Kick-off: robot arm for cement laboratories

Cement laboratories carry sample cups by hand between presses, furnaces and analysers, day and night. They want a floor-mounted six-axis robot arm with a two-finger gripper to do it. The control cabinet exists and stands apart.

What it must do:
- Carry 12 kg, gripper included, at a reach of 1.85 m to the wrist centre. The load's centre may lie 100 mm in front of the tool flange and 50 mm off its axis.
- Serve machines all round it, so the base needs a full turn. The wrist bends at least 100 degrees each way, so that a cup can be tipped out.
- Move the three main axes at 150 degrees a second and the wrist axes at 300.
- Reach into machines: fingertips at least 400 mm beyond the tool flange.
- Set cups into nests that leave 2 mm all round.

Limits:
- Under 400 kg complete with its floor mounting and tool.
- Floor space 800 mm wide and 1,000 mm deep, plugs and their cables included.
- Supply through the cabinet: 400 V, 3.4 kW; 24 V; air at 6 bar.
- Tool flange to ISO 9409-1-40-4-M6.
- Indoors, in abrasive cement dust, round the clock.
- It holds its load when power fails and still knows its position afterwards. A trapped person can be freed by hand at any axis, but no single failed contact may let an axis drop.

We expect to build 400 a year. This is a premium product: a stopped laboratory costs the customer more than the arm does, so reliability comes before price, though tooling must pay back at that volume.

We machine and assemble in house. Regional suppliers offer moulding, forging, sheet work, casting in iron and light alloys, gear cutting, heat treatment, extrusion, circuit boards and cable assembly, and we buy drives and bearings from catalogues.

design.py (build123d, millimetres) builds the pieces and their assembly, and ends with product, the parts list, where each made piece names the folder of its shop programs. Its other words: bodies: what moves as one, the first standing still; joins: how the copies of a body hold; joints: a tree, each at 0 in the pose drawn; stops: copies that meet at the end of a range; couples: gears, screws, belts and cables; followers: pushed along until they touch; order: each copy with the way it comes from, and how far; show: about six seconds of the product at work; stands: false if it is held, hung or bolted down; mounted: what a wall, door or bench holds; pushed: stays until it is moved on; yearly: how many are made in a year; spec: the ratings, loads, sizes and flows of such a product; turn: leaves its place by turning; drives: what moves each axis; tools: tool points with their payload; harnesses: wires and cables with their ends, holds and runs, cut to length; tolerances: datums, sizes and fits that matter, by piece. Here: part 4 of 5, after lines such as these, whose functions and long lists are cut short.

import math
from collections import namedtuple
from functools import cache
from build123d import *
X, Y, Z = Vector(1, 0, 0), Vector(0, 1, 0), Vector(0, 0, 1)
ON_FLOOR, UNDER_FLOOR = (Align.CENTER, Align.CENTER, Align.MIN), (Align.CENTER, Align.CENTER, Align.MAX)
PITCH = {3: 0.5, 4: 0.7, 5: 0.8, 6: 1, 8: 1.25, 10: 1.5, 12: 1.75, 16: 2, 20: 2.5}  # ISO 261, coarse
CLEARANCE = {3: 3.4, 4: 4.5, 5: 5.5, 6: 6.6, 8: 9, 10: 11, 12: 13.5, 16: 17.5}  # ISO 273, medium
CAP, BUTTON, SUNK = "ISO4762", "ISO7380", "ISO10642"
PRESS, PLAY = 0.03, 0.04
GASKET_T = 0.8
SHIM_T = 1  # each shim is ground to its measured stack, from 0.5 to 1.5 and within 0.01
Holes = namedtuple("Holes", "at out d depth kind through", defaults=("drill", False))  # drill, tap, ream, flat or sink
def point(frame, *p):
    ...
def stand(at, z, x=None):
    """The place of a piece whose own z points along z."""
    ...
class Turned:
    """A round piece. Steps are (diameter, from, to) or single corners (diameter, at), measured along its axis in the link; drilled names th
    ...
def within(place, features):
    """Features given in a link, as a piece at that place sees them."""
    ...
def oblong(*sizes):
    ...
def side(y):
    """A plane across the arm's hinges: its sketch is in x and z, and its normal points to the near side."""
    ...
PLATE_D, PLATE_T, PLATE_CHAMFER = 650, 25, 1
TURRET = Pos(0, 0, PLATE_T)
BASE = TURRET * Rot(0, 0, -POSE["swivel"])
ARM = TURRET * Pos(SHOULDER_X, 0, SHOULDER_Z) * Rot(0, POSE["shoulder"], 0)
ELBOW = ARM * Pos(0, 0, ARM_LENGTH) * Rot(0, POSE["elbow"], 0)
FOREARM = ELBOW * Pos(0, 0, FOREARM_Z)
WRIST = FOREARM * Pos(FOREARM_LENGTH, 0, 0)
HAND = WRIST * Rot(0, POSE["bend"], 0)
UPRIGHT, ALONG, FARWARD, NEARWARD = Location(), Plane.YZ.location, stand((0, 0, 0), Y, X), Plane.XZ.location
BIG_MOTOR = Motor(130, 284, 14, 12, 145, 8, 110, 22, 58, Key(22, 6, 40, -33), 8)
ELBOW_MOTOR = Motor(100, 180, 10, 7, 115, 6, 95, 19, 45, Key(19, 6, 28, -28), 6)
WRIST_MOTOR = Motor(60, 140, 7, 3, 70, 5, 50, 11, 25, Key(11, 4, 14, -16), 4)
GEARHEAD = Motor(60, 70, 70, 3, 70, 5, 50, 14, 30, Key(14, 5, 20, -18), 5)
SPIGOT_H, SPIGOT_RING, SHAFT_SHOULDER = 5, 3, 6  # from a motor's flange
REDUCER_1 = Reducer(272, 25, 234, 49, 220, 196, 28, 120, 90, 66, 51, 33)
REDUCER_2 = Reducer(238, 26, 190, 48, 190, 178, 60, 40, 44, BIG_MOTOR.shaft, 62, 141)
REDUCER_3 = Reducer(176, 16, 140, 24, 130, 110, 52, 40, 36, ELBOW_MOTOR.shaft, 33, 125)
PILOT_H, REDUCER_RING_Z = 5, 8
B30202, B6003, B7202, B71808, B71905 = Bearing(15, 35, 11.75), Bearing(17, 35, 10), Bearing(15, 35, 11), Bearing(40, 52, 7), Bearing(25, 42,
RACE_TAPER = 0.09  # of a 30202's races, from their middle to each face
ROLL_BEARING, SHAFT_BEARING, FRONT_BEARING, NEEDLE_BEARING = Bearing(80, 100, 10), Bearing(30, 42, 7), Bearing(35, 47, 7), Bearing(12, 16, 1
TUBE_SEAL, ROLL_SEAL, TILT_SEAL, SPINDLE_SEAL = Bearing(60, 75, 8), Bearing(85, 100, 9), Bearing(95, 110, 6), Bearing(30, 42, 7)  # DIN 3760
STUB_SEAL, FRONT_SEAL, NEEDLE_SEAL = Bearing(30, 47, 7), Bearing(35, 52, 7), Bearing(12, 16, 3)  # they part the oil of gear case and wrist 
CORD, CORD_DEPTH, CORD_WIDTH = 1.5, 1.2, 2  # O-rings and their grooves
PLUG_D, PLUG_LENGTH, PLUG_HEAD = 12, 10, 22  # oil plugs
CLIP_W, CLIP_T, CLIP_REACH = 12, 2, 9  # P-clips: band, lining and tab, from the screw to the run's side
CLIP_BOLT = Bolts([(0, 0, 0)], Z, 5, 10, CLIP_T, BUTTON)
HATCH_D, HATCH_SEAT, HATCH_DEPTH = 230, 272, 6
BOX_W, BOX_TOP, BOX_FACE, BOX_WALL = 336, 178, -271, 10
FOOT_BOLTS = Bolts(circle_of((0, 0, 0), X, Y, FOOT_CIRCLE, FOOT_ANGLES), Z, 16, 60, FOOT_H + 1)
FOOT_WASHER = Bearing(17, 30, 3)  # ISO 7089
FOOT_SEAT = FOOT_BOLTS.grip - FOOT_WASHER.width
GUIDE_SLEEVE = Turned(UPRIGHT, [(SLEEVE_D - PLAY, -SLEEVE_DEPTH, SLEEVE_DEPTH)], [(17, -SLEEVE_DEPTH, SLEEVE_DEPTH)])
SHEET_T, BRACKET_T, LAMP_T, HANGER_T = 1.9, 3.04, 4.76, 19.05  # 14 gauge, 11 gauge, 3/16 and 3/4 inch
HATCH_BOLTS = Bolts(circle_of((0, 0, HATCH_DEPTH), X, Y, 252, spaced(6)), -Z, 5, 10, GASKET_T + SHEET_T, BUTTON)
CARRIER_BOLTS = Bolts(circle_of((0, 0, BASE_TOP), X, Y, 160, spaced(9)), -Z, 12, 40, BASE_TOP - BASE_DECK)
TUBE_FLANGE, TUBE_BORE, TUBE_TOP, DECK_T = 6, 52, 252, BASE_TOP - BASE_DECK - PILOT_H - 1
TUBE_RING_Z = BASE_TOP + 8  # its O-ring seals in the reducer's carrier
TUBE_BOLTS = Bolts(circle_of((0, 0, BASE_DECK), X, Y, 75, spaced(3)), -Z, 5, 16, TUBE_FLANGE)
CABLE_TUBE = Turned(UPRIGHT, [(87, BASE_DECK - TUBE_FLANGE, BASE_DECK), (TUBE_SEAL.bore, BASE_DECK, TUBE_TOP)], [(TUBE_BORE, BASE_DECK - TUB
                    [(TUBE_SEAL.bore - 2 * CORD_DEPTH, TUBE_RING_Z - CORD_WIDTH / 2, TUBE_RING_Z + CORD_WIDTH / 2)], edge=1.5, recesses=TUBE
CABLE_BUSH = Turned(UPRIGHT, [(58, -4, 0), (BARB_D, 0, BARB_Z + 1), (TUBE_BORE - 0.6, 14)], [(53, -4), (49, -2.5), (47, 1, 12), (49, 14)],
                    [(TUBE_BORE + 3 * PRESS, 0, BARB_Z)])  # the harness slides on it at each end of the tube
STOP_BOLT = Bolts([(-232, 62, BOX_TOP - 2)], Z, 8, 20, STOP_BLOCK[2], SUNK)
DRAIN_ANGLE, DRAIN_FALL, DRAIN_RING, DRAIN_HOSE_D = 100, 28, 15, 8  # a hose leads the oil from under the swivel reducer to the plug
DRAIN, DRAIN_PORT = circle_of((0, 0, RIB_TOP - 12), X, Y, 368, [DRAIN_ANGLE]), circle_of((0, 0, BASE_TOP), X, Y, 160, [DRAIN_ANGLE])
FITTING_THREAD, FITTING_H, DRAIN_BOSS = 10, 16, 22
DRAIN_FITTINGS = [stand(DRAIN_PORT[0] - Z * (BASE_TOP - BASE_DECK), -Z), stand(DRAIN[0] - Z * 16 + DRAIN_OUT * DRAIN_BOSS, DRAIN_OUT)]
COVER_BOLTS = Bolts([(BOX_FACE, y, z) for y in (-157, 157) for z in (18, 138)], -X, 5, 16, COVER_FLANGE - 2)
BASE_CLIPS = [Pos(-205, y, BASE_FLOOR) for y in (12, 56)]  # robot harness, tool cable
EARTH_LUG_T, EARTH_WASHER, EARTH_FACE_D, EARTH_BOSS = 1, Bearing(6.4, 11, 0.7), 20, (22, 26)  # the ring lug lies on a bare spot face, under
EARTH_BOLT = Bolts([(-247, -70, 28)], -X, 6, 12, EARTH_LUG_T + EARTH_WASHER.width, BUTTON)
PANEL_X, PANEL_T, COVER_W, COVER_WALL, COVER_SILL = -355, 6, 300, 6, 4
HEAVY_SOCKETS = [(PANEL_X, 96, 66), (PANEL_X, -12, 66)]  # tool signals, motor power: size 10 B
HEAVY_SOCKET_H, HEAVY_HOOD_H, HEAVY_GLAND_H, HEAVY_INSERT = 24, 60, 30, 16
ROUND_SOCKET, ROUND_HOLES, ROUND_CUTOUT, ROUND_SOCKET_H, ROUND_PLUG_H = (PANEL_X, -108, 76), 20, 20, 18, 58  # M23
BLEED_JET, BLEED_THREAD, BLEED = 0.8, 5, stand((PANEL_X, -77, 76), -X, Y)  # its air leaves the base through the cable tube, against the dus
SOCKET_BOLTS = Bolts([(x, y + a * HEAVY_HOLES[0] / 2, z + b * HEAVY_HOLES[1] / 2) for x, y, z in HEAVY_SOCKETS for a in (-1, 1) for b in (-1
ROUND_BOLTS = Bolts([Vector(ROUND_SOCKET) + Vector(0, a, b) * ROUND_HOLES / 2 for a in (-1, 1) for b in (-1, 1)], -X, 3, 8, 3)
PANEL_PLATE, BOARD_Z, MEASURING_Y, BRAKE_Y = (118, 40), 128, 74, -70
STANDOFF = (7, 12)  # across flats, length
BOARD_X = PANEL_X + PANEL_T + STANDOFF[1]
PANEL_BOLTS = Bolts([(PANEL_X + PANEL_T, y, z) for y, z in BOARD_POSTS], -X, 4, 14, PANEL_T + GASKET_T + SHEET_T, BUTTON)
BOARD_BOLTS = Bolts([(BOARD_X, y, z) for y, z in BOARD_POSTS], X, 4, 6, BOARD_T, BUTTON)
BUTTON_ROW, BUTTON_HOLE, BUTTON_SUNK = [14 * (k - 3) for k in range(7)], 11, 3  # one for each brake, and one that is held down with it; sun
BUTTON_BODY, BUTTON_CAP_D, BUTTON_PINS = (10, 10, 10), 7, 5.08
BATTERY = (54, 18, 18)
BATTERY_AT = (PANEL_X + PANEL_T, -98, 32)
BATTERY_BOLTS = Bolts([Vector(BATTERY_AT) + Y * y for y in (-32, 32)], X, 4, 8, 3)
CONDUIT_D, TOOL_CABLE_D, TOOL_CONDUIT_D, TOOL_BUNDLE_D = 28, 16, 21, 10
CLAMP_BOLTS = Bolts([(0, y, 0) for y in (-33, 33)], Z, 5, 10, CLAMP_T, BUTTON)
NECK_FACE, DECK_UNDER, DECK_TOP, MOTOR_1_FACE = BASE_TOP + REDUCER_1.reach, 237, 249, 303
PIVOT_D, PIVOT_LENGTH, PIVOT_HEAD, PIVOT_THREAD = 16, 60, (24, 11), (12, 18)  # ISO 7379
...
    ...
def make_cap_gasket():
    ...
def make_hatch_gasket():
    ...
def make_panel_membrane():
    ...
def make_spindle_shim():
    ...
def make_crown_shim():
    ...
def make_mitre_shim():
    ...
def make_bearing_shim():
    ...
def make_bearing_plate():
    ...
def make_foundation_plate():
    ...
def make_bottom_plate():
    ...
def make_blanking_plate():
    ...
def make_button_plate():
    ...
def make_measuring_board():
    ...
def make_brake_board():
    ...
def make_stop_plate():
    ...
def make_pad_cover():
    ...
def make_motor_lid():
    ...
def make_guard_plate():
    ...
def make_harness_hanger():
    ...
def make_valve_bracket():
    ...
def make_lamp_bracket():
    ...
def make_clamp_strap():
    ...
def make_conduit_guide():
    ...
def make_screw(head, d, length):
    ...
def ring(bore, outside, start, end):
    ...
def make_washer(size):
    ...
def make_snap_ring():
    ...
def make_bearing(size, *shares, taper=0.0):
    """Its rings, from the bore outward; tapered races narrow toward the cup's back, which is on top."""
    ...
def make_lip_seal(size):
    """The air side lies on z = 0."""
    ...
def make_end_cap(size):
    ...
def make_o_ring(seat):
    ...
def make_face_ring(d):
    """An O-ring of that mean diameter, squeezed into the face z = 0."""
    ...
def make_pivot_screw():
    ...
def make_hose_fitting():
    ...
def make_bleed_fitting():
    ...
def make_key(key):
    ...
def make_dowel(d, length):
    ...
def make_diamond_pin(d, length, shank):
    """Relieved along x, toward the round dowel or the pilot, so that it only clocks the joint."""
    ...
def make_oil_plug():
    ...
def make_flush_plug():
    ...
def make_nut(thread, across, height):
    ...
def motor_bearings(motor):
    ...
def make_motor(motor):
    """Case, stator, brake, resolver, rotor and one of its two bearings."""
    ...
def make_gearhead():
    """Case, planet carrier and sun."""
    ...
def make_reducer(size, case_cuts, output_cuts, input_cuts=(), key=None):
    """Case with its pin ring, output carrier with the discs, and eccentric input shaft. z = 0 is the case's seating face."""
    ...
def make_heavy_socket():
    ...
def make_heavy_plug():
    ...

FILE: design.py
def make_gland(thread, bore, across, height):
    with BuildPart() as gland:
        revolve(polygon([(0, -8), (thread / 2, -8), (thread / 2, height - 2), (thread / 2 - 1.5, height), (0, height)], Plane.XZ), Axis.Z)
        for start, thick in ((0, 0.2 * height), (0.35 * height, 0.45 * height)):
            with BuildSketch(Plane.XY.offset(start)):
                RegularPolygon(across / 2, 6, major_radius=False)
            extrude(amount=thick)
        Cylinder(bore / 2, 3 * height, mode=Mode.SUBTRACT)
    return gland.part


def make_round_socket():
    with BuildPart() as socket:
        extrude(outline(centred(28, 28, 3)), ROUND_BOLTS.grip)
        add([ring(0, ROUND_CUTOUT - 1, -HEAVY_INSERT, 0), ring(0, 21, 0, ROUND_SOCKET_H)])
        with GridLocations(ROUND_HOLES, ROUND_HOLES, 2, 2):
            Cylinder(CLEARANCE[3] / 2, 10, mode=Mode.SUBTRACT)
    return socket.part


def make_round_plug():
    return round_piece(Turned(UPRIGHT, [(27, 0, 18), (23, 18, 44), (19, 44, ROUND_PLUG_H)], [(21, 0, 10), (0, 10, ROUND_PLUG_H)], edge=1))


def make_battery():
    with BuildPart() as pack:
        extrude(outline(centred(BATTERY[0] + 22, BATTERY[1], 4)), BATTERY_BOLTS.grip)
        add(drafted(centred(BATTERY[0], BATTERY[1] - 1, 5), Plane.XY, BATTERY[2], edge=3))
        machine(within(BATTERY_PLACE, BATTERY_BOLTS.clear()))
    return pack.part


def make_brake_button():
    with BuildPart() as button:
        Box(*BUTTON_BODY, align=ON_FLOOR)
        add([ring(0, 3.5, BUTTON_BODY[2], 13), ring(0, BUTTON_CAP_D, 13, STANDOFF[1] + PANEL_BOLTS.grip - BUTTON_SUNK)])
    return button.part


def make_grommet(hole, bore, depth):
    with BuildPart() as grommet:
        revolve(polygon([(bore / 2, -depth), (hole / 2 + 0.2, -depth), (hole / 2 + 0.2, 0), (hole / 2 + 4, 0), (hole / 2 + 3, 3), (bore / 2, 3)], Plane.XZ), Axis.Z)
    return grommet.part


def clip_eye(d):
    return Vector(0, -CLIP_REACH - d / 2, d / 2 + CLIP_T)


def make_clip(d):
    with BuildPart() as clip:
        extrude(outline(oblong(-CLIP_W / 2, CLIP_W / 2, clip_eye(d).Y, CLIP_W / 2, 3)), CLIP_T)
        with Locations(stand(clip_eye(d), X)):
            Cylinder(d / 2 + CLIP_T - 0.2, CLIP_W)
            Cylinder(d / 2, CLIP_W, mode=Mode.SUBTRACT)
        machine(CLIP_BOLT.clear())
    return clip.part


def make_tie_mount():
    length, width, height = TIE_MOUNT
    with BuildPart() as mount:
        extrude(outline(centred(length, width, 3)), height)
        with Locations(*[(0, hand * (width / 2 - 6), 2) for hand in (-1, 1)]):
            Box(6, 14, 2.5, align=ON_FLOOR, mode=Mode.SUBTRACT)
        with Locations(*[(0, hand * 7.5, 2) for hand in (-1, 1)]):
            Box(6, 3, height, align=ON_FLOOR, mode=Mode.SUBTRACT)
        machine(TIE_BOLT.clear(height - TIE_BOLT.grip))
    return mount.part


def make_lamp():
    """Body and lens."""
    with BuildPart() as body:
        add([ring(0, LAMP_D, 0, LAMP_H - 6), ring(0, LAMP_THREAD, -LAMP_TAIL, 0)])
    return body.part, spun([(0, LAMP_H - 6, 0), (10, LAMP_H - 6, 0), (10, LAMP_H + 5, 8), (0, LAMP_H + 5, 0)])


def make_valve_block():
    length, width, height = VALVE_BASE
    with BuildPart() as block:
        extrude(outline(centred(length, width, 2)), height)
        with Locations(*[(0, y, height) for y in VALVE_ROWS]):
            with Locations((4, 0, 0)):
                Box(50, 18, 30, align=ON_FLOOR)
            with Locations((-12, 0, 0)):  # solenoids
                Box(22, 16, 38, align=ON_FLOOR)
            with Locations((-31, 0, 4)):  # their plugs
                Box(18, 17, 40, align=ON_FLOOR)
        with Locations(*[stand((x, -width / 2, height / 2), -Y) for x in (-12, 20)]):  # silencers
            Cylinder(8, 16, align=ON_FLOOR)
        machine(within(VALVES, VALVE_BOLTS.tapped()))
    return block.part


def make_regulator():
    with BuildPart() as regulator:
        extrude(outline(centred(*REGULATOR_BODY[:2], 3)), REGULATOR_BODY[2])
        revolve(polygon([(0, 10), (7, 10), (7, 32), (2, 34), (2, 52), (5.5, 66), (0, 66)], Plane.XZ), Axis.Z)
        machine(within(REGULATOR, REGULATOR_BOLTS.tapped()))
    return regulator.part


def jaw_slider(play=0.0, length=JAW_Y - 2):
    """The T that runs in the gripper's guide."""
    z, face = sum(FINGER_Z) / 2, GRIPPER_X[1]
    half = [(face - 14 - play, 12 + play), (face - 7 + play, 12 + play), (face - 7 + play, 7 + play), (face + 2, 7 + play)]
    return Solid.extrude(polygon([(x, z - h) for x, h in half] + [(x, z + h) for x, h in half[::-1]], side(0)).face(), Y * length)

def make_gripper_body():
    with BuildPart() as body:
        extrude(outline(centred(GRIPPER_W, GRIPPER_H, 3), Plane.YZ.offset(GRIPPER_X[0])), GRIPPER_X[1] - GRIPPER_X[0])
        extrude(outline(SENSOR_BLOCK, Plane.XY.offset(-GRIPPER_H / 2)), -SENSOR_BLOCK_H)
        add(Pos(0, -GRIPPER_W / 2, 0) * jaw_slider(PLAY, GRIPPER_W), mode=Mode.SUBTRACT)
        with Locations(RACK_AT):
            Box(RACK[0] + 2, GRIPPER_W - 12, 2 * RACK[2] + RACK_PINION_D + 1, mode=Mode.SUBTRACT)
        add(stand(RACK_AT, X) * (ring(0, 5 + PLAY, -12, 0) + ring(0, 9, -12 - PLAY, -10 + PLAY)), mode=Mode.SUBTRACT)
        machine(GRIPPER_BOLTS.tapped(), SENSOR_BOLTS.tapped(), [Holes([HOLDER.position], Z, HOLDER_STUD, HOLDER_STUD + 1, "flat"), Holes([p.position for p in GRIPPER_PORTS], -Y, 5, 6, "flat")])
    return body.part


def make_gripper_jaw():
    with BuildPart() as jaw:
        add(Pos(0, JAW_STROKE + 1, 0) * jaw_slider())
        with Locations(RACK_AT + Vector(0, JAW_STROKE, (RACK[2] + RACK_PINION_D) / 2)):
            Box(*RACK)
            with Locations((2, JAW_STROKE + 1, 0)):
                Box(RACK[0], 12, RACK[2])
        extrude(outline(oblong(GRIPPER_X[1] + 1, JAW_END, *FINGER_Z, 2), side(JAW_Y)), JAW_Y - JAW_STROKE - 1)
        machine(FINGER_BOLTS.tapped(JAW_Y - JAW_STROKE - 1))
    return jaw.part


def make_gripper_pinion():
    with BuildPart() as pinion:
        add([ring(0, RACK_PINION_D - 0.2, -3.5, 3.5), ring(0, 5, -10, -3.5), ring(0, 8, -12, -10)])
    return pinion.part


def make_throttle():
    with BuildPart() as throttle:
        add([ring(0, 5, -5, 0), ring(0, 10, 0, 13), ring(0, 6, 13, 19), Solid.make_cylinder(4.5, 18, Plane((0, 0, 7), z_dir=Y))])
    return throttle.part


def make_conduit_holder():
    with BuildPart() as holder:
        add([ring(0, HOLDER_STUD, -HOLDER_STUD, 0), ring(0, 18, 0, 30)])
        add([HOLDER_MOUTH * ring(0, 26, -HOLDER_LENGTH, -12), HOLDER_MOUTH * ring(0, 29, -18, 0)])
        add(HOLDER_MOUTH * ring(0, TOOL_CONDUIT_D, -2 * HOLDER_LENGTH, 1), mode=Mode.SUBTRACT)
    return holder.part


# ================================================================ places of the small parts, and the screws
BATTERY_PLACE = stand(BATTERY_AT, X, Y)
BOARDS = [stand((BOARD_X, y, BOARD_Z), X, Y) for y in (MEASURING_Y, BRAKE_Y)]
PANEL_PLATES = [stand((PANEL_X, y, BOARD_Z), -X, Y) for y in (MEASURING_Y, BRAKE_Y)]
SOCKETS = [stand(at, -X, Y) for at in (*HEAVY_SOCKETS, ROUND_SOCKET)]
BIG_MOTORS = [TURRET * MOTOR_1, TURRET * MOTOR_2]
SMALL_MOTORS = [FOREARM * place for place in WRIST_MOTORS]
GEARBOXES = [TURRET * GEARBOX_1, TURRET * GEARBOX_2, ELBOW * GEARBOX_3]
CLAMPS, ARM_GUIDE = [TURRET * TURRET_CLAMP, ARM * ARM_CLAMPS[1], ELBOW * HANGER_CLAMP], ARM * ARM_CLAMPS[0]
BIG_CLIPS = [BASE * BASE_CLIPS[0], ELBOW * SHELF_CLIP, ELBOW * HOUSING_CLIPS[0], FOREARM * FOREARM_CLIP]
HOSE_CLIP = BASE * BASE_CLIPS[1]
SMALL_CLIPS = [TURRET * TURRET_CLIP, FOREARM * GEAR_CASE_CLIP, ELBOW * HOUSING_CLIPS[1]]
PINION_SEATS = [WRIST * axis for axis in PINION_AXES]
PINIONS = [seat * Rot(0, 0, -turned) for seat, turned in zip(PINION_SEATS, PINION_TURNS)]
BARREL_PINS, GEAR_CASE_PINS, WRIST_PINS = ([frame * stand(Vector(p) - out * depth, out, Vector(pair[0]) - Vector(pair[1])) for p in pair] for frame, pair, out, depth in (
    (ELBOW, BARREL_DOWELS, X, BARREL_DOWEL_DEPTH), (FOREARM, GEAR_CASE_DOWELS, -X, DOWEL_DEPTH), (FOREARM, WRIST_DOWELS, X, DOWEL_DEPTH)))
CROWNS, CHEEKS = [HAND * FARWARD, HAND * NEARWARD], [WRIST * FARWARD, WRIST * NEARWARD]
FINGERS = [HAND, HAND * NEAR_FINGER]
FLIP = Rot(180, 0, 0)

FLUSH_PLUGS = [frame * stand(Vector(p) - holes.out, holes.out) for frame, holes in ((TURRET, SWIVEL_PLUGS), *[(ELBOW, h) for h in BARREL_PLUGS], (WRIST, WRIST_PLUG)) for p in holes.at]

SCREWS = {  # the body that carries each set, and the set as it stands; all that hold gears, shafts and dampers go in with threadlocker
    "feet": ("base", FOOT_BOLTS.moved(BASE)), "hatch": ("base", HATCH_BOLTS.moved(BASE)), "carrier": ("base", CARRIER_BOLTS.moved(BASE)),
    "cable tube": ("base", TUBE_BOLTS.moved(BASE)), "stop plate": ("base", STOP_BOLT.moved(BASE)), "rear cover": ("base", COVER_BOLTS.moved(BASE)),
    "sockets": ("base", SOCKET_BOLTS.moved(BASE)), "round socket": ("base", ROUND_BOLTS.moved(BASE)), "panel": ("base", PANEL_BOLTS.moved(BASE)),
    "boards": ("base", BOARD_BOLTS.moved(BASE)), "battery": ("base", BATTERY_BOLTS.moved(BASE)), "earth": ("base", EARTH_BOLT.moved(BASE)),
    "case 1": ("turret", CASE_1_BOLTS.moved(TURRET)), "case 2": ("turret", CASE_2_BOLTS.moved(TURRET)),
    "motor 1": ("turret", MOTOR_1_BOLTS.moved(TURRET)), "motor 2": ("turret", MOTOR_2_BOLTS.moved(TURRET)),
    **{f"lid {k + 1}": ("turret", LID_BOLTS.moved(place)) for k, place in enumerate(BIG_MOTORS)},
    "swivel wheel": ("swivel input", SWIVEL_WHEEL_BOLTS.moved(TURRET)), "swivel pinion": ("swivel rotor", SWIVEL_PINION_BOLT.moved(TURRET)),
    "shoulder": ("lower arm", SHOULDER_BOLTS.moved(ARM)), "elbow": ("lower arm", ELBOW_BOLTS.moved(ARM)), "pad cover": ("lower arm", PAD_BOLT.moved(ARM * PAD_PLACE)),
    **{f"damper {k + 1}": ("lower arm", bolts.moved(ARM)) for k, bolts in enumerate(DAMPER_BOLTS)},
    **{f"clamp {k + 1}": (body, CLAMP_BOLTS.moved(CLAMPS[k])) for k, body in enumerate(("turret", "lower arm", "elbow"))}, "guide": ("lower arm", CLAMP_BOLTS.moved(ARM_GUIDE)),
    "tie mount": ("lower arm", TIE_BOLT.moved(ARM * ARM_TIE)),
    **{f"clip {k + 1}": (body, CLIP_BOLT.moved(place)) for k, (body, place) in enumerate(zip("base elbow elbow forearm base turret elbow elbow".split(), [*BIG_CLIPS, HOSE_CLIP, *SMALL_CLIPS]))},
    **{name: ("elbow", bolts.moved(ELBOW)) for name, bolts in {
        "case 3": CASE_3_BOLTS, "adapter": ADAPTER_BOLTS, "motor 3": MOTOR_3_BOLTS, "motor cap": CAP_BOLTS, "barrel": BARREL_BOLTS, "motor cover": MOTOR_COVER_BOLTS,
        "bracket": BRACKET_BOLTS, "valves": VALVE_BOLTS, "regulator": REGULATOR_BOLTS, "lamp": LAMP_BOLTS, "hanger": HANGER_BOLTS}.items()},
    "roll cap": ("elbow", ROLL_CAP_BOLTS.moved(FOREARM)), "gear case": ("elbow", GEAR_CASE_BOLTS.moved(FOREARM)), **{f"motor {k + 4}": ("elbow", bolts.moved(FOREARM)) for k, bolts in enumerate(DRIVE_BOLTS)},
    "roll pinion": ("roll pinion", ROLL_PINION_BOLT.moved(FOREARM)), "bend pinion": ("bend rotor", BEND_PINION_BOLT.moved(FOREARM)), "turn pinion": ("turn rotor", TURN_PINION_BOLT.moved(FOREARM)),
    "roll wheel": ("forearm", ROLL_WHEEL_BOLTS.moved(FOREARM)), "forearm": ("forearm", FOREARM_BOLTS.moved(FOREARM)), "wrist": ("forearm", WRIST_BOLTS.moved(FOREARM)),
    "cheek": ("forearm", WRIST_COVER_BOLTS.moved(CHEEKS[0])),
    **{f"bearing plate {k + 1}": ("forearm", BEARING_PLATE_BOLTS.moved(place)) for k, place in enumerate(PINION_SEATS)},
    "crown 1": ("hand", CROWN_BOLTS.moved(CROWNS[0])), "crown 2": ("cross shaft", CROWN_BOLTS.moved(CROWNS[1])),
    "turn wheel": ("inner shaft", END_BOLTS["turn wheel"].moved(FOREARM)), "inner pinion": ("inner shaft", END_BOLTS["inner sun"].moved(FOREARM)),
    "bevel 1": ("bend bevel", END_BOLTS["pinion"].moved(PINIONS[0])), "bevel 2": ("turn bevel", END_BOLTS["pinion"].moved(PINIONS[1])),
    **{name: ("tool", bolts.moved(HAND)) for name, bolts in {"spindle": END_BOLTS["spindle"], "tool": TOOL_BOLTS, "extension": ROD_BOLTS, "gripper": GRIPPER_BOLTS, "guard": SENSOR_BOLTS}.items()},
    "finger 1": ("far jaw", FINGER_BOLTS.moved(HAND)), "finger 2": ("near jaw", FINGER_BOLTS.moved(HAND * TWIN)),
    "studs 1": ("far jaw", FINGER_STUDS.moved(FINGERS[0])), "studs 2": ("near jaw", FINGER_STUDS.moved(FINGERS[1]))}
HEAD_NAMES = {CAP: "Cap screw", BUTTON: "Button screw", SUNK: "Sunk screw"}


def screw_name(bolts):
    return f"{HEAD_NAMES[bolts.head]} M{bolts.d}x{bolts.length}"


def screws(head, d, length):
    return [place * make_screw(head, d, length) for _, bolts in SCREWS.values() if (bolts.head, bolts.d, bolts.length) == (head, d, length) for place in bolts.places()]


def screw_copies(name):
    bolts, before = SCREWS[name][1], list(SCREWS)[:list(SCREWS).index(name)]
    first = sum(len(SCREWS[other][1].at) for other in before if screw_name(SCREWS[other][1]) == screw_name(bolts))
    return [f"{screw_name(bolts)}-{first + k + 1}" for k in range(len(bolts.at))]


def washers(size, *names):
    washer = make_washer(size)
    return [stand(p, SCREWS[name][1].out) * washer for name in names for p in SCREWS[name][1].at]


def along(x, frame=FOREARM):
    return frame * ALONG * Pos(0, 0, x)


def up(z):
    return Pos(0, 0, z)


REDUCER_TAPS = [within(GEARBOXES[k], SCREWS[name][1].tapped()) for k, name in ((0, "carrier"), (1, "shoulder"), (2, "elbow"), (0, "swivel wheel"), (2, "adapter"))]
REDUCER_DRAIN = within(BASE.inverse() * GEARBOXES[0], [Holes(DRAIN_PORT, -Z, DRAIN_HOSE_D, REDUCER_1.reach + REDUCER_1.spigot_length, "drill", True)])  # the oil's way through the carrier

if __name__ == "__main__":
    big, middle, small, gearhead = make_motor(BIG_MOTOR), make_motor(ELBOW_MOTOR), make_motor(WRIST_MOTOR), make_gearhead()
    reducer_1 = make_reducer(REDUCER_1, within(GEARBOX_1, CASE_1_BOLTS.clear(9)), REDUCER_TAPS[0] + REDUCER_DRAIN, REDUCER_TAPS[3])
    reducer_2 = make_reducer(REDUCER_2, within(GEARBOX_2, CASE_2_BOLTS.clear(11)), REDUCER_TAPS[1], key=BIG_MOTOR.key)
    reducer_3 = make_reducer(REDUCER_3, within(GEARBOX_3, CASE_3_BOLTS.clear()) + REDUCER_TAPS[4] + [ADAPTER_RING], REDUCER_TAPS[2], key=ELBOW_MOTOR.key)
    pinion_bearing, wrist_bearing, tip_bearing = make_bearing(B30202, 0.32, 0.68, taper=RACE_TAPER), make_bearing(B30202, 0.45, taper=RACE_TAPER), make_bearing(B6003, 0.32)
    cross_bearing, nose_bearing, tail_bearing = make_bearing(B71808, 0.5), make_bearing(B71905, 0.5), make_bearing(B7202, 0.45)
    roll_bearing, shaft_bearing, needle_bearing = make_bearing(ROLL_BEARING, 0.5), make_bearing(SHAFT_BEARING, 0.5), make_bearing(NEEDLE_BEARING, 0.7)
    sleeve, foot_washer, standoff, plug, dowel = make_guide_sleeve(), make_washer(FOOT_WASHER), make_nut(BOARD_BOLTS.d, *STANDOFF), make_oil_plug(), make_dowel(*DOWEL)
    socket, hood, gland, button, lid = make_heavy_socket(), make_heavy_plug(), make_gland(25, 19, 32, HEAVY_GLAND_H), make_brake_button(), make_motor_lid()
    strap, clip, thrust, short_key, long_key = make_clamp_strap(), make_clip(TOOL_CONDUIT_D), make_thrust_washer(), make_key(SUN_KEY), make_key(PINION_KEY)
    pinion, long_spacer, short_spacer, wheel, bearing_plate = make_pinion_shaft(), make_long_spacer(), make_short_spacer(), make_wrist_wheel(), make_bearing_plate()
    crown, cover, tilt_seal, jaw, finger, pin, throttle = make_crown_wheel(), make_wrist_cover(), make_lip_seal(TILT_SEAL), make_gripper_jaw(), make_finger(), make_grip_pin(), make_throttle()
    small_clip, bush, shim, flush_plug = make_clip(TOOL_CABLE_D), make_cable_bush(), make_crown_shim(), make_flush_plug()
    large_ring, cover_ring, small_ring = make_o_ring(BIG_MOTOR.spigot), make_face_ring(CHEEK_BORE + CORD), make_face_ring(DRIVE_GROOVES[0].d)
    shoulder_damper, elbow_damper, fitting = make_shoulder_damper(), make_elbow_damper(), make_hose_fitting()
    bearing_shim, needle_seal = make_bearing_shim(), make_lip_seal(NEEDLE_SEAL)
    front_bearing, barrel_dowel, membrane = make_bearing(FRONT_BEARING, 0.5), make_dowel(*BARREL_DOWEL), make_panel_membrane()
    pinion_places = [axis * place for axis in PINIONS for place in (up(-PINION_BEARINGS[0] - B30202.width), up(-PINION_BEARINGS[1]) * FLIP)]
    diamond_pin = make_diamond_pin(*DOWEL, DOWEL_DEPTH)
    cover_places = [cheek * up(COVER_BEARING_Y) for cheek in CHEEKS]
    shim_places = [axis * up(-x - SHIM_T) for axis in PINIONS for x in PINION_SHIMS] + [cheek * up(COVER_SHIM_Y) for cheek in CHEEKS]
    assembly = Compound(children=[
        BASE * up(-PLATE_T) * make_foundation_plate(),  # Foundation plate-1
        BASE * make_base(),  # Base-1
        *[BASE * Pos(p) * GUIDE_SLEEVE.place * sleeve for p in FOOT_BOLTS.at[1:]],  # Guide sleeve
        *[BASE * Pos(p) * up(FOOT_SEAT) * foot_washer for p in FOOT_BOLTS.at],  # Foot washer
        BASE * up(HATCH_DEPTH - GASKET_T) * make_hatch_gasket(),  # Hatch gasket-1
        BASE * up(HATCH_DEPTH - HATCH_BOLTS.grip) * make_bottom_plate(),  # Bottom plate-1
        BASE * stand(EARTH_BOLT.at[0], EARTH_BOLT.out) * up(EARTH_LUG_T) * make_washer(EARTH_WASHER),  # Earth washer-1
        BASE * CABLE_TUBE.place * make_cable_tube(),  # Cable tube-1
        BASE * up(TUBE_RING_Z) * make_o_ring(TUBE_SEAL.bore),  # Tube O ring-1
        *[BASE * place * CABLE_BUSH.place * bush for place in (up(CABLE_TUBE.start), up(TUBE_TOP) * FLIP)],  # Cable bush
        *[BASE * place * fitting for place in DRAIN_FITTINGS],  # Hose fitting
        BASE * Pos(DRAIN_PORT[0]) * up(-CORD_DEPTH / 2) * make_o_ring(DRAIN_RING),  # Drain O ring-1
        *[place * flush_plug for place in FLUSH_PLUGS],  # Flush plug
        along(BOX_FACE, BASE) * make_cover_gasket(),  # Cover gasket-1
        BASE * Pos(STOP_BOLT.at[0]) * make_stop_plate(),  # Stop plate-1
        *[place * plug for place in [BASE * Pos(DRAIN[0])] + [TURRET * stand(p, Y) for p in TURRET_PLUGS]],  # Oil plug
        BASE * make_rear_cover(),  # Rear cover-1
        *[BASE * place * membrane for place in PANEL_PLATES],  # Panel membrane
        BASE * PANEL_PLATES[0] * up(GASKET_T) * make_blanking_plate(),  # Blanking plate-1
        BASE * PANEL_PLATES[1] * up(GASKET_T) * make_button_plate(),  # Button plate-1
        *[BASE * stand(p, X, Y) * standoff for p in PANEL_BOLTS.at],  # Standoff

        BASE * BOARDS[0] * make_measuring_board(),  # Measuring board-1
        BASE * BOARDS[1] * make_brake_board(),  # Brake board-1
        *[BASE * BOARDS[1] * Pos(x, 0, 0) * FLIP * button for x in BUTTON_ROW],  # Brake button
        BASE * BATTERY_PLACE * make_battery(),  # Battery-1
        BASE * SOCKETS[0] * socket,  # Tool socket-1
        BASE * SOCKETS[1] * socket,  # Heavy socket-1
        BASE * SOCKETS[0] * up(HEAVY_SOCKET_H) * hood,  # Tool plug-1
        BASE * SOCKETS[1] * up(HEAVY_SOCKET_H) * hood,  # Heavy plug-1
        *[BASE * place * up(HEAVY_SOCKET_H + HEAVY_HOOD_H) * gland for place in SOCKETS[:2]],  # Plug gland
        BASE * SOCKETS[2] * make_round_socket(),  # Round socket-1
        BASE * SOCKETS[2] * up(ROUND_SOCKET_H - 10) * make_round_plug(),  # Round plug-1
        BASE * BLEED * make_bleed_fitting(),  # Bleed fitting-1

        GEARBOXES[0] * reducer_1[0],  # Swivel reducer case-1
        GEARBOXES[0] * reducer_1[1],  # Swivel reducer output-1
        GEARBOXES[0] * reducer_1[2],  # Swivel reducer input-1
        GEARBOXES[0] * up(REDUCER_RING_Z) * make_o_ring(REDUCER_1.spigot),  # Swivel O ring-1
        TURRET * SWIVEL_WHEEL.place * make_swivel_wheel(),  # Swivel wheel-1
        TURRET * SWIVEL_PINION.place * make_swivel_pinion(),  # Swivel pinion-1
        TURRET * stand(SWIVEL_PINION_BOLT.at[0], -Z) * make_washer(BIG_WASHER),  # Pinion washer-1
        TURRET * make_turret(),  # Turret-1
        TURRET * up(DECK_UNDER - 1 + TUBE_SEAL.width) * FLIP * make_lip_seal(TUBE_SEAL),  # Tube seal-1
        TURRET * STOP_PIN.place * make_stop_pin(),  # Stop pin-1
        TURRET * PIVOT * make_pivot_screw(),  # Pivot screw-1
        *[place * big[0] for place in BIG_MOTORS],  # Large motor case
        *[place * big[1] for place in BIG_MOTORS],  # Large motor stator
        *[place * big[2] for place in BIG_MOTORS],  # Large motor brake
        *[place * big[3] for place in BIG_MOTORS],  # Large motor resolver
        *[place * big[4] for place in (BIG_MOTORS[0] * SWIVEL_TURN, BIG_MOTORS[1])],  # Large motor rotor
        *[place * seat * big[5] for place in BIG_MOTORS for seat in motor_bearings(BIG_MOTOR)],  # Large motor bearing
        *[place * up(-SPIGOT_RING) * large_ring for place in BIG_MOTORS],  # Large O ring
        *[place * up(BIG_MOTOR.length) * lid for place in BIG_MOTORS],  # Motor lid
        GEARBOXES[1] * reducer_2[0],  # Shoulder reducer case-1
        GEARBOXES[1] * reducer_2[1],  # Shoulder reducer output-1
        GEARBOXES[1] * reducer_2[2],  # Shoulder reducer input-1
        GEARBOXES[1] * up(REDUCER_RING_Z) * make_o_ring(REDUCER_2.spigot),  # Shoulder O ring-1
        ARM * make_lower_arm(),  # Lower arm-1
        ARM * PAD_PLACE * make_pad_cover(),  # Pad cover-1
        *[ARM * place * shoulder_damper for place in SHOULDER_BUFFER.places],  # Shoulder damper
        *[ARM * place * elbow_damper for place in ELBOW_BUFFER.places],  # Elbow damper
        *[place * strap for place in CLAMPS],  # Clamp strap
        ARM_GUIDE * make_conduit_guide(),  # Conduit guide-1
        ARM * ARM_TIE * make_tie_mount(),  # Tie mount-1

        GEARBOXES[2] * reducer_3[0],  # Elbow reducer case-1
        GEARBOXES[2] * reducer_3[1],  # Elbow reducer output-1
        GEARBOXES[2] * reducer_3[2],  # Elbow reducer input-1
        GEARBOXES[2] * up(REDUCER_RING_Z) * make_o_ring(REDUCER_3.spigot),  # Elbow O ring-1
        GEARBOXES[2] * up(REDUCER_3.spigot_length - CORD_DEPTH / 2) * make_o_ring(REDUCER_3.output + 2 + 2 * CORD_DEPTH),  # Adapter O ring-1
        ELBOW * MOTOR_ADAPTER.place * make_motor_adapter(),  # Motor adapter-1
        ELBOW * MOTOR_3 * middle[0],  # Elbow motor case-1
        ELBOW * MOTOR_3 * middle[1],  # Elbow motor stator-1
        ELBOW * MOTOR_3 * middle[2],  # Elbow motor brake-1
        ELBOW * MOTOR_3 * middle[3],  # Elbow motor resolver-1
        ELBOW * MOTOR_3 * middle[4],  # Elbow motor rotor-1
        *[ELBOW * MOTOR_3 * seat * middle[5] for seat in motor_bearings(ELBOW_MOTOR)],  # Elbow motor bearing
        ELBOW * MOTOR_3 * up(-SPIGOT_RING) * make_o_ring(ELBOW_MOTOR.spigot),  # Medium O ring-1
        ELBOW * make_elbow_housing(),  # Elbow housing-1
        ELBOW * MOTOR_CAP.place * make_motor_cap(),  # Motor cap-1
        ELBOW * FARWARD * up(CAP_FACE - GASKET_T) * make_cap_gasket(),  # Cap gasket-1
        along(HOUSING_REAR, ELBOW) * make_motor_gasket(),  # Motor gasket-1
        ELBOW * make_motor_cover(),  # Motor cover-1
        ELBOW * stand(ENTRY + ENTRY_OUT * 4, ENTRY_OUT) * make_grommet(ENTRY_D, CONDUIT_D, 18),  # Grommet-1
        ELBOW * stand(LAMP_ENTRY, Y) * make_grommet(LAMP_ENTRY_D, 6, HOUSING_WALL),  # Small grommet-1
        ELBOW * make_barrel(),  # Barrel-1
        BARREL_PINS[0] * barrel_dowel,  # Barrel dowel-1
        BARREL_PINS[1] * make_diamond_pin(*BARREL_DOWEL, BARREL_DOWEL_DEPTH),  # Barrel diamond pin-1
        FOREARM * make_gear_case(),  # Gear case-1
        *[place * dowel for place in (GEAR_CASE_PINS[0], WRIST_PINS[0])],  # Dowel
        *[place * diamond_pin for place in (GEAR_CASE_PINS[1], WRIST_PINS[1], HAND * stand(Vector(TOOL_DOWEL[0]) - X * 6, X, Z))],  # Diamond pin
        *[place * small[0] for place in SMALL_MOTORS],  # Wrist motor case
        *[place * small[1] for place in SMALL_MOTORS],  # Wrist motor stator
        *[place * small[2] for place in SMALL_MOTORS],  # Wrist motor brake
        *[place * small[3] for place in SMALL_MOTORS],  # Wrist motor resolver
        *[place * small[4] for place in (SMALL_MOTORS[0], FOREARM * DRIVE_5.shaft, FOREARM * DRIVE_6.shaft)],  # Wrist motor rotor
        *[place * seat * small[5] for place in SMALL_MOTORS for seat in motor_bearings(WRIST_MOTOR)],  # Wrist motor bearing
        *[FOREARM * drive.motor * small_ring for drive in DRIVES],  # Small O ring
        FOREARM * DRIVE_4.motor * gearhead[0],  # Gearhead case-1
        FOREARM * DRIVE_4.shaft * gearhead[1],  # Gearhead output-1
        FOREARM * DRIVE_4.motor * gearhead[2],  # Gearhead input-1
        FOREARM * ROLL_PINION.place * make_roll_pinion(),  # Roll pinion-1
        FOREARM * DRIVE_4.axis * up(TIP_BEARING_X) * tip_bearing[0],  # Tip bearing inner-1
        FOREARM * DRIVE_4.axis * up(TIP_BEARING_X) * tip_bearing[1],  # Tip bearing outer-1
        FOREARM * TIP_BUSH.place * make_tip_bush(),  # Tip bush-1
        FOREARM * BEND_PINION.place * make_bend_pinion(),  # Bend pinion-1
        FOREARM * TURN_PINION.place * make_turn_pinion(),  # Turn pinion-1
        FOREARM * ROLL_WHEEL.place * make_roll_wheel(),  # Roll wheel-1
        FOREARM * BEND_WHEEL.place * make_bend_wheel(),  # Bend wheel-1
        FOREARM * TURN_WHEEL.place * make_turn_wheel(),  # Turn wheel-1

        *[along(x) * roll_bearing[0] for x in ROLL_BEARINGS],  # Roll bearing inner
        *[along(x) * roll_bearing[1] for x in ROLL_BEARINGS],  # Roll bearing outer
        FOREARM * INNER_SPACER.place * make_inner_spacer(),  # Inner spacer-1
        FOREARM * OUTER_SPACER.place * make_outer_spacer(),  # Outer spacer-1
        FOREARM * ROLL_CAP.place * make_roll_cap(),  # Roll cap-1
        along(ROLL_RING_X) * make_o_ring(ROLL_BEARING.outside),  # Roll O ring-1
        along(ROLL_SEAL_X + ROLL_SEAL.width) * FLIP * make_lip_seal(ROLL_SEAL),  # Roll seal-1
        FOREARM * ROLL_SPINDLE.place * make_roll_spindle(),  # Roll spindle-1
        FOREARM * stand(WHEEL_GROOVE.at, WHEEL_GROOVE.out) * make_face_ring(WHEEL_GROOVE.d),  # Wheel O ring-1
        FOREARM * make_forearm_tube(),  # Forearm tube-1
        along(SHAFT_TUBE_ENDS[0]) * make_hollow_shaft(),  # Hollow shaft-1
        FOREARM * REAR_STUB.place * make_rear_stub(),  # Rear stub-1
        FOREARM * FRONT_STUB.place * make_front_stub(),  # Front stub-1
        FOREARM * BEND_KEY.place(REAR_STUB) * make_key(BEND_KEY),  # Bend key-1
        along(REAR_BEARING_X) * shaft_bearing[0],  # Shaft bearing inner-1
        along(REAR_BEARING_X) * shaft_bearing[1],  # Shaft bearing outer-1
        along(REAR_BEARING_X - SNAP_RING.width) * make_snap_ring(),  # Snap ring-1
        along(FRONT_BEARING_X) * front_bearing[0],  # Front bearing inner-1
        along(FRONT_BEARING_X) * front_bearing[1],  # Front bearing outer-1
        *[along(x) * needle_bearing[0] for x in NEEDLES],  # Needle bearing inner
        *[along(x) * needle_bearing[1] for x in NEEDLES],  # Needle bearing outer
        along(REAR_SEAL_X) * FLIP * make_lip_seal(STUB_SEAL),  # Stub seal-1
        along(FRONT_SEAL_X) * make_lip_seal(FRONT_SEAL),  # Front seal-1
        *[place * needle_seal for place in (along(NEEDLE_SEALS[0]) * FLIP, along(NEEDLE_SEALS[1]))],  # Needle seal
        FOREARM * INNER_SHAFT.place * make_inner_shaft(),  # Inner shaft-1
        *[along(x) * thrust for x in (TURN_TEETH.end, INNER_SUN_TEETH.start - THRUST_T)],  # Thrust washer
        FOREARM * INNER_SUN.place * make_inner_pinion(),  # Inner pinion-1
        *[place * short_key for place in (FOREARM * TURN_KEY.place(INNER_SHAFT), FOREARM * SUN_KEY.place(INNER_SHAFT))],  # Short key
        *washers(SHAFT_WASHER, "turn wheel", "inner pinion"),  # Shaft washer

        WRIST * make_wrist_fork(),  # Wrist fork-1
        *[axis * PINION_SHAFT.place * pinion for axis in PINIONS],  # Pinion shaft
        *[axis * PINION_KEY.place(PINION_SHAFT) * long_key for axis in PINIONS],  # Pinion key
        *[axis * LONG_SPACER.place * long_spacer for axis in PINIONS],  # Long spacer
        *[axis * SHORT_SPACER.place * short_spacer for axis in PINIONS],  # Short spacer
        *[place * wheel for place in (PINIONS[0] * up(-WRIST_TEETH.start) * FLIP, PINIONS[1] * up(-WHEEL_END))],  # Wrist wheel
        *washers(WHEEL_WASHER, "bevel 1", "bevel 2"),  # Wheel washer
        *[place * pinion_bearing[0] for place in pinion_places],  # Pinion bearing inner
        *[place * pinion_bearing[1] for place in pinion_places],  # Pinion bearing cage
        *[place * pinion_bearing[2] for place in pinion_places],  # Pinion bearing outer
        *[place * bearing_shim for place in shim_places],  # Bearing shim
        *[axis * up(-FORK_POCKET_FLOOR) * bearing_plate for axis in PINION_SEATS],  # Bearing plate
        CHEEKS[0] * WRIST_COVER.place * cover,  # Wrist cover-1
        CHEEKS[0] * up(CHEEK_Y) * cover_ring,  # Cover O ring-1
        *[cheek * up(TILT_SEAL_Y) * tilt_seal for cheek in CHEEKS],  # Tilt seal
        *[place * wrist_bearing[0] for place in cover_places],  # Wrist bearing inner
        *[place * wrist_bearing[1] for place in cover_places],  # Wrist bearing outer
        HAND * TILT_BODY.place * make_tilt_body(),  # Tilt body-1
        *[place * CROWN_WHEEL.place * crown for place in CROWNS],  # Crown wheel
        *[place * up(CROWN_FACE) * shim for place in CROWNS],  # Crown shim
        HAND * CROWN_HUB.place * make_crown_hub(),  # Crown hub-1
        HAND * CROSS_SHAFT.place * make_cross_shaft(),  # Cross shaft-1
        HAND * CROSS_KEY.place(CROSS_SHAFT) * make_key(CROSS_KEY),  # Cross key-1
        HAND * MITRE_GEAR.place * make_mitre_gear(),  # Mitre gear-1
        HAND * FLANGE_SPINDLE.place * make_flange_spindle(),  # Flange spindle-1
        HAND * MITRE_KEY.place(FLANGE_SPINDLE) * make_key(MITRE_KEY),  # Mitre key-1
        CROWNS[1] * up(CROSS_SHOULDER) * make_mitre_shim(),  # Mitre shim-1
        along(TAIL_SHOULDER, HAND) * make_spindle_shim(),  # Spindle shim-1
        HAND * SPINDLE_WASHER.place * make_spindle_washer(),  # Spindle washer-1
        *[CROWNS[1] * up(y) * cross_bearing[0] for y in CROSS_BEARINGS],  # Cross bearing inner
        *[CROWNS[1] * up(y) * cross_bearing[1] for y in CROSS_BEARINGS],  # Cross bearing outer
        along(NOSE_BEARING_X, HAND) * nose_bearing[0],  # Nose bearing inner-1

        along(NOSE_BEARING_X, HAND) * nose_bearing[1],  # Nose bearing outer-1
        along(TAIL_BEARING_X, HAND) * tail_bearing[0],  # Tail bearing inner-1
        along(TAIL_BEARING_X, HAND) * tail_bearing[1],  # Tail bearing outer-1
        along(TAIL_CAP_X, HAND) * make_end_cap(TAIL_CAP),  # Tail cap-1
        along(SPINDLE_SEAL_X + SPINDLE_SEAL.width, HAND) * FLIP * make_lip_seal(SPINDLE_SEAL),  # Spindle seal-1

        HAND * TOOL_ADAPTER.place * make_tool_adapter(),  # Tool adapter-1
        along(ROD_ENDS[0], HAND) * make_extension_tube(),  # Extension tube-1
        HAND * ROD_FLANGE.place * make_extension_flange(),  # Extension flange-1
        HAND * GRIPPER_ADAPTER.place * make_gripper_adapter(),  # Gripper adapter-1
        HAND * make_gripper_body(),  # Gripper body-1
        *[place * jaw for place in (HAND, HAND * TWIN)],  # Gripper jaw
        HAND * stand(RACK_AT, X) * make_gripper_pinion(),  # Gripper pinion-1
        *[place * finger for place in FINGERS],  # Finger
        *[place * Pos(p) * GRIP_PIN.place * pin for place in FINGERS for p in GRIP_PIN_SEATS],  # Grip pin
        *washers(SMALL_WASHER, "studs 1", "studs 2"),  # Large washer
        HAND * up(-GRIPPER_H / 2 - GUARD_PLATE.thickness) * make_guard_plate(),  # Guard plate-1
        *[HAND * port * throttle for port in GRIPPER_PORTS],  # Throttle
        HAND * HOLDER * make_conduit_holder(),  # Conduit holder-1

        ELBOW * make_valve_bracket(),  # Valve bracket-1
        ELBOW * VALVES * make_valve_block(),  # Valve block-1
        ELBOW * REGULATOR * make_regulator(),  # Regulator-1
        ELBOW * SHELF_GLAND * up(-BRACKET_T) * FLIP * make_gland(GLAND_THREAD, TOOL_CABLE_D, 24, 20),  # Shelf gland-1
        ELBOW * SHELF_GLAND * make_nut(GLAND_THREAD, 24, 4),  # Gland nut-1
        ELBOW * make_lamp_bracket(),  # Lamp bracket-1
        ELBOW * LAMP * make_lamp()[0],  # Lamp-1
        ELBOW * LAMP * make_lamp()[1],  # Lamp lens-1
        ELBOW * LAMP * up(-LAMP_T) * FLIP * make_nut(LAMP_THREAD, 19, 4),  # Lamp nut-1
        ELBOW * HANGER_PLACE * make_harness_hanger(),  # Harness hanger-1
        *[place * clip for place in BIG_CLIPS],  # Conduit clip
        *[place * small_clip for place in SMALL_CLIPS],  # Cable clip
        HOSE_CLIP * make_clip(TOOL_BUNDLE_D),  # Hose clip-1

        *screws(CAP, 3, 8),  # Cap screw M3x8
        *screws(CAP, 4, 8),  # Cap screw M4x8
        *screws(CAP, 4, 10),  # Cap screw M4x10
        *screws(CAP, 4, 25),  # Cap screw M4x25
        *screws(CAP, 4, 35),  # Cap screw M4x35
        *screws(CAP, 5, 12),  # Cap screw M5x12
        *screws(CAP, 5, 16),  # Cap screw M5x16
        *screws(CAP, 5, 20),  # Cap screw M5x20
        *screws(CAP, 5, 55),  # Cap screw M5x55
        *screws(CAP, 5, 90),  # Cap screw M5x90
        *screws(CAP, 6, 12),  # Cap screw M6x12
        *screws(CAP, 6, 16),  # Cap screw M6x16
        *screws(CAP, 6, 20),  # Cap screw M6x20
        *screws(CAP, 6, 35),  # Cap screw M6x35
        *screws(CAP, 6, 30),  # Cap screw M6x30
        *screws(CAP, 6, 50),  # Cap screw M6x50
        *screws(CAP, 8, 20),  # Cap screw M8x20
        *screws(CAP, 8, 25),  # Cap screw M8x25
        *screws(CAP, 8, 30),  # Cap screw M8x30
        *screws(CAP, 8, 35),  # Cap screw M8x35
        *screws(CAP, 10, 30),  # Cap screw M10x30
        *screws(CAP, 12, 40),  # Cap screw M12x40
        *screws(CAP, 16, 60),  # Cap screw M16x60
        *screws(BUTTON, 4, 6),  # Button screw M4x6
        *screws(BUTTON, 4, 12),  # Button screw M4x12
        *screws(BUTTON, 4, 14),  # Button screw M4x14
        *screws(BUTTON, 5, 10),  # Button screw M5x10
        *screws(BUTTON, 5, 16),  # Button screw M5x16
        *screws(BUTTON, 5, 20),  # Button screw M5x20
        *screws(BUTTON, 6, 12),  # Button screw M6x12
        *screws(BUTTON, 6, 25),  # Button screw M6x25
        *screws(BUTTON, 8, 16),  # Button screw M8x16
        *screws(SUNK, 4, 12),  # Sunk screw M4x12
        *screws(SUNK, 5, 12),  # Sunk screw M5x12
        *screws(SUNK, 6, 16),  # Sunk screw M6x16
        *screws(SUNK, 8, 20),  # Sunk screw M8x20
    ])


# ================================================================ the product
BLUE, BLACK = "#17264f paint", "#15171a paint"
GEAR_STEEL, IRON, CAST_ALLOY, BAR_ALLOY = "case-hardening steel 16MnCr5", "ductile iron", "aluminium A356", "aluminium 6061-T6"
MADE = [
    (IRON, BLUE, "Base, Turret, Lower arm"),
    (CAST_ALLOY, BLUE, "Elbow housing, Motor cover, Barrel, Forearm tube, Wrist fork"),
    (CAST_ALLOY, BLACK, "Rear cover"),
    (BAR_ALLOY, BLUE, "Wrist cover, Motor cap, Motor lid"),
    ("steel DC01", BLUE, "Clamp strap, Conduit guide"),
    (BAR_ALLOY, "aluminium", "Gear case, Motor adapter, Roll cap, Tip bush, Gripper adapter, Finger, Guard plate"),
    (GEAR_STEEL, "ground steel", "Swivel wheel, Swivel pinion, Roll pinion, Bend pinion, Turn pinion, Roll wheel, Bend wheel, Turn wheel, Front stub, Inner pinion, "
                                 "Wrist wheel, Pinion shaft, Crown wheel, Cross shaft, Mitre gear"),
    ("alloy steel 42CrMo4", "bright steel", "Crown hub, Rear stub, Spindle washer"),
    ("alloy steel 42CrMo4", "nickel", "Flange spindle"),
    ("alloy steel 42CrMo4", BLUE, "Tilt body, Roll spindle"),
    ("steel C45", "bright steel", "Guide sleeve, Inner spacer, Outer spacer, Long spacer, Short spacer"),
    ("steel C45", BLUE, "Stop pin"),
    ("hardened shaft steel", "ground steel", "Inner shaft"),
    ("structural steel S355", "bright steel", "Hollow shaft, Bearing plate"),
    ("phosphor bronze", "bronze", "Thrust washer"),
    ("mild steel S235", "#8f9896 paint", "Foundation plate"),
    ("mild steel S235", BLACK, "Stop plate, Pad cover"),
    (BAR_ALLOY, BLACK, "Harness hanger"),
    ("steel DC01", BLACK, "Button plate"),
    ("mild steel S235", BLUE, "Lamp bracket"),
    ("steel DC01", "zinc steel", "Bottom plate, Blanking plate"),
    ("stainless steel 304", "stainless steel", "Valve bracket, Tool adapter, Extension tube, Extension flange"),
    ("spring steel", "ground steel", "Crown shim, Mitre shim, Bearing shim, Spindle shim"),
    ("stainless steel 303", "stainless steel", "Grip pin"),
    ("steel C45", "ground steel", "Cable tube"),
    ("card", "#2a2d30 plastic", "Cover gasket, Motor gasket, Cap gasket, Hatch gasket"),
    ("silicone", "black rubber", "Panel membrane"),
    ("TPU", "black rubber", "Shoulder damper, Elbow damper"),
    ("acetal (POM)", "black plastic", "Cable bush"),
    ("FR4", "green plastic", "Measuring board, Brake board")]


def threads(holes):
    return [{"male": False, "d": h.d, "pitch": PITCH[h.d], "from": Vector(p), "to": Vector(p) - h.out * h.depth} for h in holes for p in h.at]


def thread(male, d, pitch, start, end):
    return [{"male": male, "d": d, "pitch": pitch, "from": start, "to": end}]


def bought(name, grams, finish, material="steel", **more):
    return {"bought": name, "grams": grams, "finish": finish, "material": material, **more}


def motor_pieces(name, motor, sold_as, grams, finish, taps=()):
    shaft_end = thread(False, motor.tap, PITCH[motor.tap], (0, 0, -motor.shaft_length), (0, 0, 3 * motor.tap - motor.shaft_length))
    return {f"{name} case": bought(sold_as, 0.27 * grams, finish, "aluminium", threads=threads(taps)), f"{name} stator": bought(sold_as, 0.38 * grams, "copper"),
            f"{name} brake": bought(sold_as, 0.13 * grams, "blackened steel"), f"{name} resolver": bought(sold_as, 0.02 * grams, "brass"),
            f"{name} rotor": bought(sold_as, 0.18 * grams, "ground steel", threads=shaft_end), f"{name} bearing": bought(sold_as, 0.01 * grams, "ground steel")}


def reducer_pieces(name, sold_as, grams, case=(), output=(), shaft=()):
    return {f"{name} case": bought(sold_as, 0.38 * grams, BLUE, threads=threads(case)), f"{name} output": bought(sold_as, 0.585 * grams, "ground steel", threads=threads(output)),
            f"{name} input": bought(sold_as, 0.035 * grams, "blackened steel", threads=threads(shaft))}


def bearing_pieces(name, sold_as, grams=0, parts=("inner", "outer")):
    return {f"{name} {part}": bought(sold_as, grams / len(parts), "ground steel", "bearing steel") if grams else {"bought": sold_as} for part in parts}


def rubber(name, grams):
    return bought(name, grams, "black rubber", "rubber FKM" if "FKM" in name else "rubber NBR")


GEARHEAD_NAME = "planetary gearbox 60 mm, 10:1, 18 N m, 32 N m peak, backlash 3 arcmin, oil-tight shaft (lip seal)"
GRIPPER_NAME, LAMP_NAME = "parallel gripper with rack and pinion: closed by a spring with 120 to 160 N, opened by air of 6 bar or by hand, 16 mm stroke, two jaw sensors", "signal lamp 16 mm, LED, 24 V 0.5 W, amber"
INSERTS = {"Heavy": "28 poles and earth, 400 V 16 A, coding pins left", "Tool": "12 signal poles, 24 V 10 A, and a pneumatic module, 8 bar, coding pins right"}
PIECES = {
    **{name: {"folder": name.lower().replace(" ", "_"), "material": material, "finish": finish} for material, finish, names in MADE for name in names.split(", ")},
    **{screw_name(b): {"bought": f"{b.head} M{b.d}x{b.length}", "finish": {CAP: "blackened steel", BUTTON: "stainless steel", SUNK: BLUE}[b.head]} for _, b in SCREWS.values()},
    **motor_pieces("Large motor", BIG_MOTOR, "AC servo motor 130 mm, 400 V 2.8 kW 7 A, 11 N m, resolver, 24 V brake 20 N m, oil-tight shaft (lip seal)", 13000, BLUE, LID_BOLTS.tapped()),
    **motor_pieces("Elbow motor", ELBOW_MOTOR, "AC servo motor 100 mm, 400 V 1.4 kW 3.5 A, 4.6 N m, resolver, 24 V brake 7 N m, oil-tight shaft (lip seal)", 5600, BLACK),
    **motor_pieces("Wrist motor", WRIST_MOTOR, "AC servo motor 60 mm, 400 V 0.5 kW 1.5 A, 1.6 N m, resolver, 24 V brake 2 N m, oil-tight shaft (lip seal)", 1800, BLACK),
    **reducer_pieces("Swivel reducer", "hollow cycloidal reducer 33:1, 1200 N m, with main bearings and output seal", 21000, output=REDUCER_TAPS[0], shaft=REDUCER_TAPS[3]),
    **reducer_pieces("Shoulder reducer", "cycloidal reducer 141:1, 1600 N m, with main bearings and output seal", 22000, output=REDUCER_TAPS[1]),
    **reducer_pieces("Elbow reducer", "cycloidal reducer 125:1, 600 N m, with main bearings and output seal, greased for life", 8900, REDUCER_TAPS[4], REDUCER_TAPS[2]),
    "Gearhead case": bought(GEARHEAD_NAME, 500, "aluminium"),
    "Gearhead output": bought(GEARHEAD_NAME, 350, "ground steel", threads=threads([Holes([(0, 0, -GEARHEAD.shaft_length)], -Z, GEARHEAD.tap, 3 * GEARHEAD.tap)])),
    "Gearhead input": bought(GEARHEAD_NAME, 70, "blackened steel"),
    **bearing_pieces("Roll bearing", "angular contact ball bearing 71816 AC, 80 x 100 x 10", 150), **bearing_pieces("Shaft bearing", "sealed ball bearing 61806-2RS, 30 x 42 x 7", 25),
    **bearing_pieces("Front bearing", "sealed ball bearing 61807-2RS, 35 x 47 x 7", 29), **bearing_pieces("Needle bearing", "needle roller bearing 12 x 16 x 10", 5),
    **bearing_pieces("Pinion bearing", "tapered roller bearing 30202, 15 x 35 x 11.75", 54, ("inner", "cage", "outer")),
    **bearing_pieces("Wrist bearing", "tapered roller bearing 30202 P5, 15 x 35 x 11.75", 54), **bearing_pieces("Tip bearing", "BEARING 6003"),
    **bearing_pieces("Cross bearing", "angular contact ball bearing 71808 AC for pairing, 40 x 52 x 7", 30),
    **bearing_pieces("Nose bearing", "angular contact ball bearing 71905 AC, 25 x 42 x 9", 42), **bearing_pieces("Tail bearing", "angular contact ball bearing 7202 B, 15 x 35 x 11", 46),
    **{f"{name} seal": rubber("rotary shaft seal {} x {} x {}, type A, FKM".format(*size), size.bore / 4)
       for name, size in (("Tube", TUBE_SEAL), ("Roll", ROLL_SEAL), ("Tilt", TILT_SEAL), ("Spindle", SPINDLE_SEAL), ("Stub", STUB_SEAL), ("Front", FRONT_SEAL))},
    "Needle seal": rubber("rotary shaft seal for needle bearings {} x {} x {}, type G, NBR".format(*NEEDLE_SEAL), 0.6),
    **{f"{name} O ring": rubber(f"O-ring {seat - 3} x {CORD}, NBR", seat / 150) for name, seat in (
        ("Swivel", REDUCER_1.spigot), ("Shoulder", REDUCER_2.spigot), ("Elbow", REDUCER_3.spigot), ("Large", BIG_MOTOR.spigot), ("Medium", ELBOW_MOTOR.spigot), ("Roll", ROLL_BEARING.outside),
        ("Tube", TUBE_SEAL.bore), ("Adapter", REDUCER_3.output + 5), ("Drain", DRAIN_RING))},
    **{f"{name} O ring": rubber(f"O-ring {d - CORD:g} x {CORD}, NBR", d / 150) for name, d in (("Small", DRIVE_GROOVES[0].d), ("Wheel", WHEEL_GROOVE.d), ("Cover", CHEEK_BORE + CORD))},
    "Tail cap": rubber("sealing end cap 35 x 8, NBR", 7), "Grommet": rubber("rubber grommet for a 40 mm hole, NBR", 10), "Small grommet": rubber("rubber grommet for a 10 mm hole, NBR", 1),
    **{name: bought(f"parallel key DIN6885 A {key.width} x {key.width} x {key.length}, steel C45", key.width ** 2 * key.length / 140, "bright steel")
       for name, key in (("Bend key", BEND_KEY), ("Short key", SUN_KEY), ("Pinion key", PINION_KEY), ("Cross key", CROSS_KEY), ("Mitre key", MITRE_KEY))},
    "Pivot screw": bought("shoulder screw ISO 7379 16 x 60, M12, hexagon socket 8", 145, "blackened steel", threads=thread(True, PIVOT_THREAD[0], PITCH[PIVOT_THREAD[0]], (0, 0, 0), (0, 0, -PIVOT_THREAD[1]))),
    "Bleed fitting": bought(f"push-in fitting M5 with {BLEED_JET} mm jet, for 4 mm hose", 8, "nickel", "brass", threads=thread(True, BLEED_THREAD, PITCH[BLEED_THREAD], (0, 0, 0), (0, 0, -5))),
    "Hose fitting": bought("push-in fitting M10 with sealing ring, for 8 mm hose", 14, "nickel", "brass", threads=thread(True, FITTING_THREAD, PITCH[FITTING_THREAD], (0, 0, 0), (0, 0, -8))),
    "Diamond pin": bought("diamond locating pin 6 x 12, hardened and ground, shank r6", 2, "ground steel"), "Barrel diamond pin": bought("diamond locating pin 8 x 20, hardened and ground, shank r6", 7, "ground steel"),
    "Dowel": {"bought": "ISO2338 6x12"}, "Barrel dowel": {"bought": "ISO2338 8x20"}, "Foot washer": {"bought": "ISO7089 M16"},
    "Large washer": bought("large washer ISO 7093 M5", 1.5, "zinc steel"), "Pinion washer": bought("shaft end washer 8.4 x 28 x 3", 13, "blackened steel"),
    "Oil plug": bought("screw plug M12 with sealing ring, hexagon socket 6", 20, "zinc steel", threads=thread(True, PLUG_D, PITCH[PLUG_D], (0, 0, 0), (0, 0, -PLUG_LENGTH))),
    "Flush plug": bought("socket plug M12 x 10, coated with thread sealant", 7, "zinc steel", threads=thread(True, PLUG_D, PITCH[PLUG_D], (0, 0, 0), (0, 0, -PLUG_LENGTH))),
    **{f"{name} washer": bought("shaft end washer {} x {} x {}, hardened to 45 HRC".format(*size), grams, "blackened steel") for name, size, grams in (("Shaft", SHAFT_WASHER, 3), ("Wheel", WHEEL_WASHER, 7))},
    "Snap ring": bought("snap ring for shafts WR 30 (circlip without lugs), groove 29 x 1.6", 2.6, "blackened steel", "spring steel"),
    "Earth washer": bought("toothed lock washer DIN 6798 A 6.4", 0.4, "zinc steel"),
    "Standoff": bought("hexagon standoff M4 x 12, 7 across flats, brass", 3, "brass", "brass", threads=thread(False, 4, PITCH[4], (0, 0, 0), (0, 0, STANDOFF[1]))),
    "Brake button": bought("sealed push-button switch for boards, IP67, one make contact, 28 V DC 3 A, with cap", 2.5, "black plastic", "plastic"),
    "Battery": bought("lithium battery pack 3.6 V 2.6 Ah with mounting ears and socket", 30, "white plastic", "plastic"),
    **{f"{name} socket": bought(f"heavy-duty modular bulkhead socket 10 B, {insert}", 160, "#6f7a80 paint", "aluminium") for name, insert in INSERTS.items()},
    **{f"{name} plug": bought(f"heavy-duty modular hood plug 10 B, {insert}", 200, "#6f7a80 paint", "aluminium", threads=thread(False, 25, 1.5, (0, 0, HEAVY_HOOD_H), (0, 0, HEAVY_HOOD_H - 8)))
       for name, insert in INSERTS.items()},
    "Plug gland": bought("brass cable gland M25 x 1.5 with screen contact", 60, "nickel", "brass", threads=thread(True, 25, 1.5, (0, 0, 0), (0, 0, -8))),
    "Round socket": bought("M23 flange socket, 12 poles", 40, "nickel", "brass"), "Round plug": bought("M23 cable plug, 12 poles", 90, "nickel", "brass"),
    "Gripper body": bought(GRIPPER_NAME, 700, BLACK, "aluminium", threads=threads(GRIPPER_BOLTS.tapped() + SENSOR_BOLTS.tapped() + [Holes([p.position for p in GRIPPER_PORTS], -Y, 5, 6)])
                           + thread(False, HOLDER_STUD, PITCH[HOLDER_STUD], HOLDER.position, point(HOLDER, 0, 0, -HOLDER_STUD - 1))),
    "Gripper jaw": bought(GRIPPER_NAME, 70, "bright steel", threads=threads(FINGER_BOLTS.tapped(JAW_Y - JAW_STROKE - 1))), "Gripper pinion": bought(GRIPPER_NAME, 6, "bright steel"),
    "Throttle": bought("one-way throttle elbow M5 for 4 mm hose", 8, "nickel", "brass", threads=thread(True, 5, PITCH[5], (0, 0, 0), (0, 0, -5))),
    "Conduit holder": bought("angled end holder for 21 mm conduit, stud M8", 20, "black plastic", "PA6", threads=thread(True, HOLDER_STUD, PITCH[HOLDER_STUD], (0, 0, 0), (0, 0, -HOLDER_STUD))),
    "Valve block": bought("valve terminal with three 5/2 solenoid valves with spring return, 24 V 1 W, 8 bar", 620, "aluminium", "aluminium", threads=threads(within(VALVES, VALVE_BOLTS.tapped()))),
    "Regulator": bought("miniature pressure regulator, 8 bar", 70, "black plastic", "aluminium", threads=threads(within(REGULATOR, REGULATOR_BOLTS.tapped()))),
